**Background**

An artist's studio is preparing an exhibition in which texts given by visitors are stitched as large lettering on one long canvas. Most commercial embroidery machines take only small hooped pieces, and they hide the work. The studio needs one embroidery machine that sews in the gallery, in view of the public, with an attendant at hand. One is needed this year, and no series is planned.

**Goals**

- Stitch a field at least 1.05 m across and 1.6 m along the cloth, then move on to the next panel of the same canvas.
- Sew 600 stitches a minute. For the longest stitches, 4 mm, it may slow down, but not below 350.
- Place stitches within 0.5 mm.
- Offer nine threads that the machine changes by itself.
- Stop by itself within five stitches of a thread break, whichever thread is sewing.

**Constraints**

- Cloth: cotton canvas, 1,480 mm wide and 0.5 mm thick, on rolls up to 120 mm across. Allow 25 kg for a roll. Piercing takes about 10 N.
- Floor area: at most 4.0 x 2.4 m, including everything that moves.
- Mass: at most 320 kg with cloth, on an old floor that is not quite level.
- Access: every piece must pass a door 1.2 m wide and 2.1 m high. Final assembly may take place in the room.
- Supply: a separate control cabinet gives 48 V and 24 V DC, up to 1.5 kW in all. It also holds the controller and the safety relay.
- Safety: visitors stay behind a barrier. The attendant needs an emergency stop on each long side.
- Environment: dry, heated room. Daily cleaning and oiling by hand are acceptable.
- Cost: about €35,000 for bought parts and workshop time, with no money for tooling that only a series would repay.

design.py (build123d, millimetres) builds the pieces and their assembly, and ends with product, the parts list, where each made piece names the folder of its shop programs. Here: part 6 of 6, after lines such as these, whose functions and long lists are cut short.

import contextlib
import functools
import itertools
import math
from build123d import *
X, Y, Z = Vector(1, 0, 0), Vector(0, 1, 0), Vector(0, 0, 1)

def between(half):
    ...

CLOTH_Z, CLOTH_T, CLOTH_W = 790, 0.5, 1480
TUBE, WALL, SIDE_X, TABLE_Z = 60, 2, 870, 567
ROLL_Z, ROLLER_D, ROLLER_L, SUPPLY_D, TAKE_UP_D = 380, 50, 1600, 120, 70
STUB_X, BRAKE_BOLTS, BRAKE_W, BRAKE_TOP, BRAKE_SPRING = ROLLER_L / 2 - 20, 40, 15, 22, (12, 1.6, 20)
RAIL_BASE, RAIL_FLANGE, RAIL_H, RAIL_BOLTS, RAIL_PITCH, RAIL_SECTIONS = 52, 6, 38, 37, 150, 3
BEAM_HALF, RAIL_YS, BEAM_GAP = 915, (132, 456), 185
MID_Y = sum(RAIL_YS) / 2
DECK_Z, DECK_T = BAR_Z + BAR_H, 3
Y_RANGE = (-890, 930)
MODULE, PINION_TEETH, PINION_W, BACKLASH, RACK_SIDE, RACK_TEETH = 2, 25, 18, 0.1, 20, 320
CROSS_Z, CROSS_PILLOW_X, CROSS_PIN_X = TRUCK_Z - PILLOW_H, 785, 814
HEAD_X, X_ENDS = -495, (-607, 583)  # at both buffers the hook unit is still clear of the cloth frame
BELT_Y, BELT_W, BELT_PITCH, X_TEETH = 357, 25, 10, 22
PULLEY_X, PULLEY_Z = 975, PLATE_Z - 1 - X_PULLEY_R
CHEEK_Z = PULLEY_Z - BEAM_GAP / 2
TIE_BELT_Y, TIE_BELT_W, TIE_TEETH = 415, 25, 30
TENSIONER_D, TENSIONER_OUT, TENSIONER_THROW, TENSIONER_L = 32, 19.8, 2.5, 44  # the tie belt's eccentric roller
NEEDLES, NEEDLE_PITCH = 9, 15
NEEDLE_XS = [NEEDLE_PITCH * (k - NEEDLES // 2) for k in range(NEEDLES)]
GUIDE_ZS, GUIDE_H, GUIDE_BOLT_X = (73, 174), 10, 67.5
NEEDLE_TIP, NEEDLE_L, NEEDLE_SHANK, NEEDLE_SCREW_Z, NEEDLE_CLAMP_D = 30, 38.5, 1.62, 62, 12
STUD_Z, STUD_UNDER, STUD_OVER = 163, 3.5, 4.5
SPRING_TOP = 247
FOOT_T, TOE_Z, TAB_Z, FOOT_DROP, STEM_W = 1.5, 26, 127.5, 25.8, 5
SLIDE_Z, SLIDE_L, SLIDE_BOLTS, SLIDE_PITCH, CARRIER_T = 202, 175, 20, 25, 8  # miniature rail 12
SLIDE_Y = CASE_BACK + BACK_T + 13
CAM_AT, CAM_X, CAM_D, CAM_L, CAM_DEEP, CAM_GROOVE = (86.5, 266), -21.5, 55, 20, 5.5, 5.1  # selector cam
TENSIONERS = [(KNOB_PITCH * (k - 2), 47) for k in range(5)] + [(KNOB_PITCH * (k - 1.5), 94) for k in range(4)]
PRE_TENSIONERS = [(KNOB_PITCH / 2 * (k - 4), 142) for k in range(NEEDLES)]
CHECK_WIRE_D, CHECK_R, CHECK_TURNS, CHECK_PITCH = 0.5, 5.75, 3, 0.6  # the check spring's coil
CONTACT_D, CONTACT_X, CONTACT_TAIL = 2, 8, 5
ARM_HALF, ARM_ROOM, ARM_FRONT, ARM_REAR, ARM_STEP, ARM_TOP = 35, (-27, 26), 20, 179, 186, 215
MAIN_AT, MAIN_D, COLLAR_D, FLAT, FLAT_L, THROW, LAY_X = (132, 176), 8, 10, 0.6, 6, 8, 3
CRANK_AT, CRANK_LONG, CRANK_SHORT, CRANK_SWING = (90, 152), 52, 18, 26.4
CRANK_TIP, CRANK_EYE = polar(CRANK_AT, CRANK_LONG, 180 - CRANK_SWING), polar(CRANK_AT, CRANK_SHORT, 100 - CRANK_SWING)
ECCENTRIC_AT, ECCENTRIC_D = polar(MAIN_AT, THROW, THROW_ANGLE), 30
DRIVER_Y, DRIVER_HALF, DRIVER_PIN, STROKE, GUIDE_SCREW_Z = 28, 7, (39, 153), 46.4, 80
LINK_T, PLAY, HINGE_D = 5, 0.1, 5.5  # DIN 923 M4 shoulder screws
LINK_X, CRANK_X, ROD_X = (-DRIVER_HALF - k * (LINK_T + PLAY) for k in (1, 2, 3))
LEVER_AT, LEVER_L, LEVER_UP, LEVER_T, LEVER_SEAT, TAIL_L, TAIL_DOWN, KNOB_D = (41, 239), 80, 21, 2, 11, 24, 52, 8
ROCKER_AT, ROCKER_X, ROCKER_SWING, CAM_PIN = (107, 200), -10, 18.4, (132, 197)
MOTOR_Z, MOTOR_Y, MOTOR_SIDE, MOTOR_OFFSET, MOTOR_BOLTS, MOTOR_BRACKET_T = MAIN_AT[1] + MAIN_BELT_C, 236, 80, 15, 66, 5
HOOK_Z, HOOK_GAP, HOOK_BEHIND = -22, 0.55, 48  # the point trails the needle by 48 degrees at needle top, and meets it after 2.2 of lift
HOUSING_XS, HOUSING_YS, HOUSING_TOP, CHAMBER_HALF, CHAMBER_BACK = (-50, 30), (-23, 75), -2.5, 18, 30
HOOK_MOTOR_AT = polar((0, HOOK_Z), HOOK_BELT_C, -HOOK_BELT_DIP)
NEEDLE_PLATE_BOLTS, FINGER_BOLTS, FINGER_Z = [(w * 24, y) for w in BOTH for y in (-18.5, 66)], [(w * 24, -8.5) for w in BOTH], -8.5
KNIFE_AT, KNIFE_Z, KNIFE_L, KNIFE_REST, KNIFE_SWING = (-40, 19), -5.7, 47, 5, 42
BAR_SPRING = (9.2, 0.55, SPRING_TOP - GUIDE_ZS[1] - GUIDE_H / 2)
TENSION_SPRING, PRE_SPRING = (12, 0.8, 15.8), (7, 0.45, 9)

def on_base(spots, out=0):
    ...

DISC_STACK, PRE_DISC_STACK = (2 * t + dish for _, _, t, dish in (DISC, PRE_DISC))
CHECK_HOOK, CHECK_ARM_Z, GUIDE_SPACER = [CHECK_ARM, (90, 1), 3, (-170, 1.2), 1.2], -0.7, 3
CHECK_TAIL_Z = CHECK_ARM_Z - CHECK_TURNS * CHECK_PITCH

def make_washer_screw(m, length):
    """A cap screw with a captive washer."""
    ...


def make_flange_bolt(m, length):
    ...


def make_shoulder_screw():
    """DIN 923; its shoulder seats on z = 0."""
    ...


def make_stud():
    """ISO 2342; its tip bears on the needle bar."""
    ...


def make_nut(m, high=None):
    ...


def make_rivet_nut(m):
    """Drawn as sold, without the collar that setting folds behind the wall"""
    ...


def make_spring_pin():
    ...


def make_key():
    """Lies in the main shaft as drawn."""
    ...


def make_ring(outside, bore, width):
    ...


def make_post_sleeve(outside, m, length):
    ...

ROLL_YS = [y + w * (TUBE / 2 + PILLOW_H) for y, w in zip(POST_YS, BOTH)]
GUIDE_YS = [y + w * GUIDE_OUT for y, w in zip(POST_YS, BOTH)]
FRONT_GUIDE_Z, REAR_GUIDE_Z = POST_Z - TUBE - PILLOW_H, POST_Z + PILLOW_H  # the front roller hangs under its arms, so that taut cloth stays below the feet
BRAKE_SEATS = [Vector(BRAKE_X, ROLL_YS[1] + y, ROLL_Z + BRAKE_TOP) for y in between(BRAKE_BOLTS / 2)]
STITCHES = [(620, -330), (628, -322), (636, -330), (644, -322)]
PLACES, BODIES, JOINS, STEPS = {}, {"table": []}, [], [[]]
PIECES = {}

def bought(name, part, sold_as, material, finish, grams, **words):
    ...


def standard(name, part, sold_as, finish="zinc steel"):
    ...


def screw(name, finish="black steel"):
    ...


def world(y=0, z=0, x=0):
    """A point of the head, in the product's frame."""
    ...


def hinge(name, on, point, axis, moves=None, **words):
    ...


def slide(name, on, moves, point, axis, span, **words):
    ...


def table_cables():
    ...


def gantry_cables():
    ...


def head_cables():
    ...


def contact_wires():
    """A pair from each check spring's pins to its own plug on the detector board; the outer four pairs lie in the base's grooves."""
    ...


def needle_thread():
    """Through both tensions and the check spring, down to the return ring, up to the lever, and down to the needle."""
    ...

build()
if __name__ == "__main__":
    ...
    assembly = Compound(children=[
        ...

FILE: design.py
        *bought("Rivet nut M5", make_rivet_nut(5), "blind rivet nut M5, reduced head, sheet 0.5-3, steel", "steel", "zinc steel", 1.6),  # Rivet nut M5
        *bought("Rivet nut M6", make_rivet_nut(6), "blind rivet nut M6, reduced head, sheet 0.5-3, steel", "steel", "zinc steel", 3.4),  # Rivet nut M6
        *bought("Spacer", make_ring(4.5, 3.2, GUIDE_SPACER), "stainless round spacer M3 x 3, plain, outside 4.5", "stainless steel", "stainless steel", 0.2),  # Spacer
        *bought("Tension sleeve", make_post_sleeve(6, 4, 10), "stainless round spacer M4 x 10, tapped, outside 6", "stainless steel", "stainless steel", 1.4),  # Tension sleeve
        *bought("Pre-tension sleeve", make_post_sleeve(4.5, 3, 6), "stainless round spacer M3 x 6, tapped, outside 4.5", "stainless steel", "stainless steel", 0.5),  # Pre-tension sleeve
        *standard("Nut M6", make_nut(6), "ISO4032 M6"),  # Nut M6
        *standard("Nut M8", make_nut(8), "ISO4032 M8"),  # Nut M8
        *standard("Nut M10", make_nut(10), "ISO4032 M10"),  # Nut M10
        *standard("Nut M12", make_nut(12), "ISO4032 M12"),  # Nut M12
        *standard("Thin nut M8", make_nut(8, 4), "ISO4035 M8x1"),  # Thin nut M8
        *bought("Spring pin", make_spring_pin(), "slotted spring pin ISO 8752 5 x 32", "spring steel", "black steel", 3),  # Spring pin
        *bought("Key", make_key(), "parallel key DIN 6885 A 3 x 3 x 12", "steel C45", "bright steel", 0.8),  # Key
        *bought("Stud", make_stud(), "headless screw ISO 2342 M4 x 16, with thread lock", "steel", "black steel", 1.4),  # Stud
        *bought("Shoulder screw", make_shoulder_screw(), "pan head shoulder screw DIN 923 M4 x 6, with thread lock", "steel", "bright steel", 2.6),  # Shoulder screw
        *bought("Washer screw M6x40", make_washer_screw(6, 40), "cap screw M6 x 40 with captive washer", "steel", "black steel", 12),  # Washer screw M6x40
        *bought("Washer screw M6x25", make_washer_screw(6, 25), "cap screw M6 x 25 with captive washer", "steel", "black steel", 9),  # Washer screw M6x25
        *bought("Washer screw M5x16", make_washer_screw(5, 16), "cap screw M5 x 16 with captive washer", "steel", "black steel", 5),  # Washer screw M5x16
        *bought("Washer screw M6x65", make_washer_screw(6, 65), "cap screw M6 x 65 with captive washer", "steel", "black steel", 18),  # Washer screw M6x65
        *bought("Flange bolt M10x30", make_flange_bolt(10, 30), "flange bolt DIN 6921 M10 x 30", "steel", "zinc steel", 35),  # Flange bolt M10x30
        *bought("Flange bolt M10x90", make_flange_bolt(10, 90), "flange bolt DIN 6921 M10 x 90", "steel", "zinc steel", 68),  # Flange bolt M10x90
        *screw("Cap screw M3x6 with thread lock"),  # Cap screw M3x6 with thread lock
        *screw("Cap screw M3x10"),  # Cap screw M3x10
        *screw("Cap screw M4x10 with thread lock"),  # Cap screw M4x10 with thread lock
        *screw("Cap screw M4x12"),  # Cap screw M4x12
        *screw("Cap screw M4x16"),  # Cap screw M4x16
        *screw("Cap screw M4x20"),  # Cap screw M4x20
        *screw("Cap screw M5x10"),  # Cap screw M5x10
        *screw("Cap screw M5x16"),  # Cap screw M5x16
        *screw("Cap screw M5x20"),  # Cap screw M5x20
        *screw("Cap screw M5x25"),  # Cap screw M5x25
        *screw("Cap screw M6x16"),  # Cap screw M6x16
        *screw("Cap screw M6x20"),  # Cap screw M6x20
        *screw("Cap screw M6x25"),  # Cap screw M6x25
        *screw("Cap screw M6x30"),  # Cap screw M6x30
        *screw("Cap screw M6x35"),  # Cap screw M6x35
        *screw("Cap screw M6x60"),  # Cap screw M6x60
        *screw("Cap screw M8x55"),  # Cap screw M8x55
        *screw("Countersunk screw M2x6"),  # Countersunk screw M2x6
        *screw("Countersunk screw M3x6 with thread lock"),  # Countersunk screw M3x6 with thread lock
        *screw("Countersunk screw M3x8 with thread lock"),  # Countersunk screw M3x8 with thread lock
        *screw("Countersunk screw M3x12"),  # Countersunk screw M3x12
        *screw("Countersunk screw M3x18"),  # Countersunk screw M3x18
        *screw("Countersunk screw M4x12"),  # Countersunk screw M4x12
        *screw("Countersunk screw M4x16"),  # Countersunk screw M4x16
        *screw("Countersunk screw M4x20"),  # Countersunk screw M4x20
        *screw("Countersunk screw M5x25"),  # Countersunk screw M5x25
        *screw("Countersunk screw M6x25"),  # Countersunk screw M6x25
        *screw("Hex bolt M12x80"),  # Hex bolt M12x80
        *screw("Pan screw M2x4 with thread lock"),  # Pan screw M2x4 with thread lock
        *screw("Pan screw M2x6"),  # Pan screw M2x6
        *screw("Pan screw M3x5"),  # Pan screw M3x5
        *screw("Pan screw M3x6"),  # Pan screw M3x6
        *screw("Pan screw M3x8"),  # Pan screw M3x8
        *screw("Pan screw M3x12"),  # Pan screw M3x12
        *screw("Pan screw M3x14"),  # Pan screw M3x14
        *screw("Pan screw M3x20"),  # Pan screw M3x20
        *screw("Pan screw M3x25"),  # Pan screw M3x25
        *screw("Pan screw M4x8"),  # Pan screw M4x8
        *screw("Pan screw M4x12"),  # Pan screw M4x12
        *screw("Pan screw M4x16"),  # Pan screw M4x16
        *screw("Pan screw M4x35"),  # Pan screw M4x35
        *screw("Set screw M3x4 with thread lock"),  # Set screw M3x4 with thread lock
        *screw("Set screw M4x4 with thread lock"),  # Set screw M4x4 with thread lock
        *screw("Set screw M4x6 with thread lock"),  # Set screw M4x6 with thread lock
        *screw("Set screw M4x8 with thread lock"),  # Set screw M4x8 with thread lock
        *screw("Set screw M5x8 with thread lock"),  # Set screw M5x8 with thread lock
        *screw("Set screw M6x5 with thread lock"),  # Set screw M6x5 with thread lock
    ])

    x_span, travel = [x - HEAD_X for x in X_ENDS], NEEDLE_XS[-1]
    pulley_at = lambda u, drop: (u * PULLEY_X, BELT_Y, CLOTH_Z + PULLEY_Z - drop)
    feed = [hinge("take-up roll", "table", (0, ROLL_YS[0], ROLL_Z), X),
            hinge("supply roll", "table", (0, ROLL_YS[1], ROLL_Z), X, holds_by=["Brake shoe-1", "Roller shaft-2"]),
            hinge("front guide", "table", (0, GUIDE_YS[0], FRONT_GUIDE_Z), X), hinge("rear guide", "table", (0, GUIDE_YS[1], REAR_GUIDE_Z), X)]
    stations = list(enumerate(NEEDLE_XS, 1))
    product = {
        "name": "Gantry embroidery machine",
        "yearly": 1,
        "pieces": PIECES,
        "bodies": BODIES,
        "joins": JOINS,  # bearing rings, heat-set inserts, spring pins and tube plugs are drawn without their interference

        "joints": [
            slide("Y", "table", "gantry", (SIDE_X, MID_Y, TABLE_Z + RAIL_H), Y, Y_RANGE),
            hinge("cross shaft", "gantry", (0, MID_Y, CLOTH_Z + CROSS_Z), X),
            slide("X", "gantry", "head carriage", world(RAIL_YS[0], DECK_Z + RAIL_H), X, x_span),
            slide("hook X", "gantry", "hook carriage", world(RAIL_YS[0], DECK_Z + RAIL_H - BEAM_GAP), X, x_span),
            hinge("upper drive", "gantry", pulley_at(1, 0), Y), hinge("lower drive", "gantry", pulley_at(1, BEAM_GAP), Y),
            hinge("upper idler", "gantry", pulley_at(-1, 0), Y), hinge("lower idler", "gantry", pulley_at(-1, BEAM_GAP), Y),
            hinge("tensioner", "gantry", (PULLEY_X + TENSIONER_OUT, TIE_BELT_Y, CLOTH_Z + CHEEK_Z + TENSIONER_THROW), Y),
            slide("selector", "head carriage", "needle case", world(SLIDE_Y, SLIDE_Z), X, between(travel)),
            hinge("selector cam", "head carriage", world(*CAM_AT, CAM_X), X),
            hinge("main shaft", "head carriage", world(*MAIN_AT), X),
            hinge("lay shaft", "head carriage", world(ARM_REAR, MAIN_AT[1], LAY_X), Y),
            hinge("main motor", "head carriage", world(MOTOR_Y, MOTOR_Z, LAY_X), Y),
            hinge("rod", "main shaft", world(*ECCENTRIC_AT, ROD_X + LINK_T / 2), X),
            hinge("bell crank", "head carriage", world(*CRANK_AT), X),
            hinge("link", "bell crank", world(*CRANK_TIP, CRANK_X + LINK_T / 2), X),
            slide("driver", "head carriage", "driver", world(DRIVER_Y, STUD_Z), Z, (-STROKE, 0)),
            hinge("rocker", "head carriage", world(*ROCKER_AT), X, range=(-ROCKER_SWING, 0)),
            hinge("cam follower", "rocker", world(*CAM_PIN, ROCKER_X - 2.5), X),
            *[slide(f"bar {n}", "needle case", f"bar {n}", world(0, GUIDE_ZS[1], x), Z, (-STROKE, 0)) for n, x in stations],
            *[slide(f"foot {n}", "needle case", f"foot {n}", world(0, TAB_Z, x), Z, (-FOOT_DROP, 0)) for n, x in stations],
            *[hinge(f"lever {n}", "needle case", world(*LEVER_AT, x - NEEDLE_PITCH / 2), X, range=(0, 46)) for n, x in stations],
            hinge("hook", "hook carriage", world(HOUSING_YS[1], HOOK_Z), Y),
            hinge("hook motor", "hook carriage", world(HOUSING_YS[1], HOOK_MOTOR_AT[1], HOOK_MOTOR_AT[0]), Y),
            hinge("knife", "hook carriage", world(KNIFE_AT[1], FINGER_Z, KNIFE_AT[0]), Z, range=(-KNIFE_SWING, 0)),
            *feed],
        "loops": [{"between": ["rod", "bell crank"], "at": world(*CRANK_EYE, ROD_X + LINK_T / 2), "axis": X},
                  {"between": ["link", "driver"], "at": world(*DRIVER_PIN, LINK_X + LINK_T / 2), "axis": X}],
        "couples": [
            {"follows": "cross shaft", "drive": "Y", "ratio": -360 / (math.pi * MODULE * PINION_TEETH), "between": ["Pinion-2", "Rack-2"]},  # the left pinion runs on its rack alike, and keeps the gantry square
            {"follows": "upper drive", "drive": "X", "ratio": 360 / (BELT_PITCH * X_TEETH), "between": ["X pulley-3", "Belt clamp-4"]},
            {"follows": "upper idler", "drive": "upper drive", "ratio": 1, "between": ["X pulley-1", "X pulley-3"], "belt": "X belt-2"},
            {"follows": "lower drive", "drive": "upper drive", "ratio": 1, "between": ["Tie pulley-2", "Tie pulley-1"], "belt": "Tie belt-1"},
            {"follows": "lower idler", "drive": "lower drive", "ratio": 1, "between": ["X pulley-2", "X pulley-4"], "belt": "X belt-1"},
            {"follows": "hook X", "drive": "lower drive", "ratio": BELT_PITCH * X_TEETH / 360, "between": ["Belt clamp-2", "X pulley-4"]},
            {"follows": "selector cam", "drive": "selector", "ratio": -360 / NEEDLE_PITCH, "between": ["Selector cam-1", "Pin bar-1"]},
            {"follows": "lay shaft", "drive": "main shaft", "ratio": -1, "between": ["Mitre gear-1", "Mitre gear-2"]},
            {"follows": "main motor", "drive": "lay shaft", "ratio": 1, "between": ["Main pulley-2", "Main pulley-1"], "belt": "Main belt-1"},
            {"follows": "hook motor", "drive": "hook", "ratio": 1, "between": ["Hook pulley-2", "Hook pulley-1"], "belt": "Hook belt-1"}],
        "followers": [
            {"joint": "rocker", "between": ["Cam follower-1", "Take-up cam-1"], "pushed": True},
            *[{"joint": f"bar {n}", "between": [f"Stud-{n}", "Driver-1"], "pushed": True} for n, _ in stations],
            *[{"joint": f"foot {n}", "between": [f"Presser foot-{n}", f"Foot cushion-{n}"], "toward": -1} for n, _ in stations],
            *[{"joint": f"lever {n}", "between": [f"Take-up lever-{NEEDLES + 1 - n}", "Rocker-1"], "pushed": True} for n, _ in stations]],
        "bends": [["Knife spring-1", "Moving knife-1"],
                  *[[f"X belt-{k // 2 + 1}", f"Belt clamp-{k + 1}"] for k in range(4)]],  # each belt ends in its two clamps and runs with them; it is drawn as a loop at rest
        "springs": [
            *[{"copy": f"Bar spring-{n}", "from": ["needle case", world(0, SPRING_TOP - BAR_SPRING[2], x)], "to": [f"bar {n}", world(0, SPRING_TOP, x)]} for n, x in stations],
            *[{"copy": f"Foot spring-{n}", "from": [f"foot {n}", world(0, TAB_Z + FOOT_T, x)], "to": [f"bar {n}", world(0, STUD_Z - STUD_UNDER, x)]} for n, x in stations],
            *[{"copy": f"{name}-{n}", "from": ["needle case", world() + on_base([spot], stack)[0]], "to": ["needle case", world() + on_base([spot], stack + fitted)[0]]}
              for name, spots, stack, (_, _, fitted) in (("Tension spring", TENSIONERS, DISC_STACK, TENSION_SPRING), ("Pre-tension spring", PRE_TENSIONERS, PRE_DISC_STACK, PRE_SPRING))
              for n, spot in enumerate(spots, 1)],
            *[{"copy": f"Check spring-{n}", "from": ["needle case", world() + on_base([(x - CONTACT_X, s + CHECK_R)], CHECK_TAIL_Z)[0]],
               "to": ["needle case", world() + on_base([(x + CONTACT_X, s + CHECK_R)], CHECK_ARM_Z)[0]]} for n, (x, s) in enumerate(TENSIONERS, 1)],
            *[{"copy": f"Brake spring-{n}", "from": ["table", p], "to": ["table", p + Z * BRAKE_SPRING[2]]} for n, p in enumerate(BRAKE_SEATS, 1)]],
        "drives": [
            {"joint": "Y", "by": ["Y motor-1", "Y motor output-1"], "rated": 450, "peak": 1350, "speed": 200},
            {"joint": "X", "by": ["X motor-1", "X motor output-1"], "rated": 160, "peak": 480, "speed": 200},
            {"joint": "selector", "by": ["Selector motor-1", "Selector motor shaft-1"], "rated": 40, "peak": 80, "speed": 30},
            {"joint": "main shaft", "by": ["Main motor-1", "Main motor shaft-1"], "rated": 2.4, "peak": 7, "speed": 3600},
            {"joint": "hook", "by": ["Hook motor-1", "Hook motor shaft-1"], "rated": 0.3, "peak": 0.9, "speed": 7200},
            {"joint": "knife", "by": ["Trimmer motor-1", "Trimmer motor shaft-1"], "rated": 0.2, "peak": 0.42, "speed": 360},
            {"joint": "take-up roll", "by": ["Feed motor-1", "Feed motor output-1"], "rated": 13.5, "peak": 30, "speed": 80}],
        # The cabinet feeds the supply connector with earth, two lines of 48 V and two of 24 V. Each of the four stop buttons (two on the table, one on each end of
        # the gantry) opens its safety relay, which cuts both 48 V lines and the 24 V drive line, and so all seven drives; the 24 V logic line stays on.
        # The two stop buttons on the barrier and the switch on its gate are wired straight to the cabinet, and open the same relay.
        # 48 V: X and Y servos (fuse 16 A); main, hook and feed servos (fuse 10 A). Each holds its driver and encoder, and takes the CAN pair in the same cable.
        # 24 V drive (fuse 3 A): the trimmer's stepper with its driver, and the selector's driver on the head board.
        # 24 V logic (fuse 1 A): four limit switches, the home switches of X and selector, the detector board, and the head board's 5 V for the selector's and the needle's encoder.
        # Each of the nine check springs has its own input on the detector board, whose pulses reach the head board's thread plug; three stitches without one stop the machine.
        # The needle's encoder is absolute and turns 1:1 with the main shaft; those of hook and trimmer are absolute too, so their phases are known at power-up.
        # The trailing cable ends on the gantry's terminal block; from there one cable goes through the upper chain and two through the lower, all rated to roll at 5 d.
        # Table and gantry each have an earth lug. The needle's thread is the last of the cables.
        "cables": [*table_cables(), *gantry_cables(), *head_cables(), *contact_wires(), needle_thread()],
        "tools": [{"on": "Needle-5", "at": world(0, NEEDLE_TIP), "payload_kg": 1}],  # the needle carries nothing; this is the 10 N that pierces the cloth
        "carries": [{"on": ["Roller tube-2"], "newtons": 250}],  # a full roll of cloth
        "tolerances": {"together": [[a, b] for a in ("Beam bar", "Left end plate", "Right end plate") for b in ("Saddle", "Truck")]},
        "order": STEPS[0],
        # The controller gears the hook 2:1 to the needle's encoder, and slows both from 600 to 400 rpm for stitches 4 mm long along Y.
        "show": [
            {"move": {"X": STITCHES[0][0], "Y": STITCHES[0][1], "selector": 30}, "seconds": 2},
            {"move": {"selector": 0}, "seconds": 0.5},
            *[move for k, (x, y) in enumerate(STITCHES, 1) for move in (
                {"move": {"X": x, "Y": y}, "seconds": 0.1},
                {"move": {"main shaft": 360 * k, "hook": 720 * k}, "seconds": 0.5, "steady": True})][1:],
            {"move": {"knife": -KNIFE_SWING}, "seconds": 0.2},
            {"move": {"knife": 0}, "seconds": 0.2},
            {"move": {"X": 0, "Y": 0, "take-up roll": 60}, "seconds": 2}],
        "spec": {"grams": 275000, "volts": 48, "watts": 1250},
    }
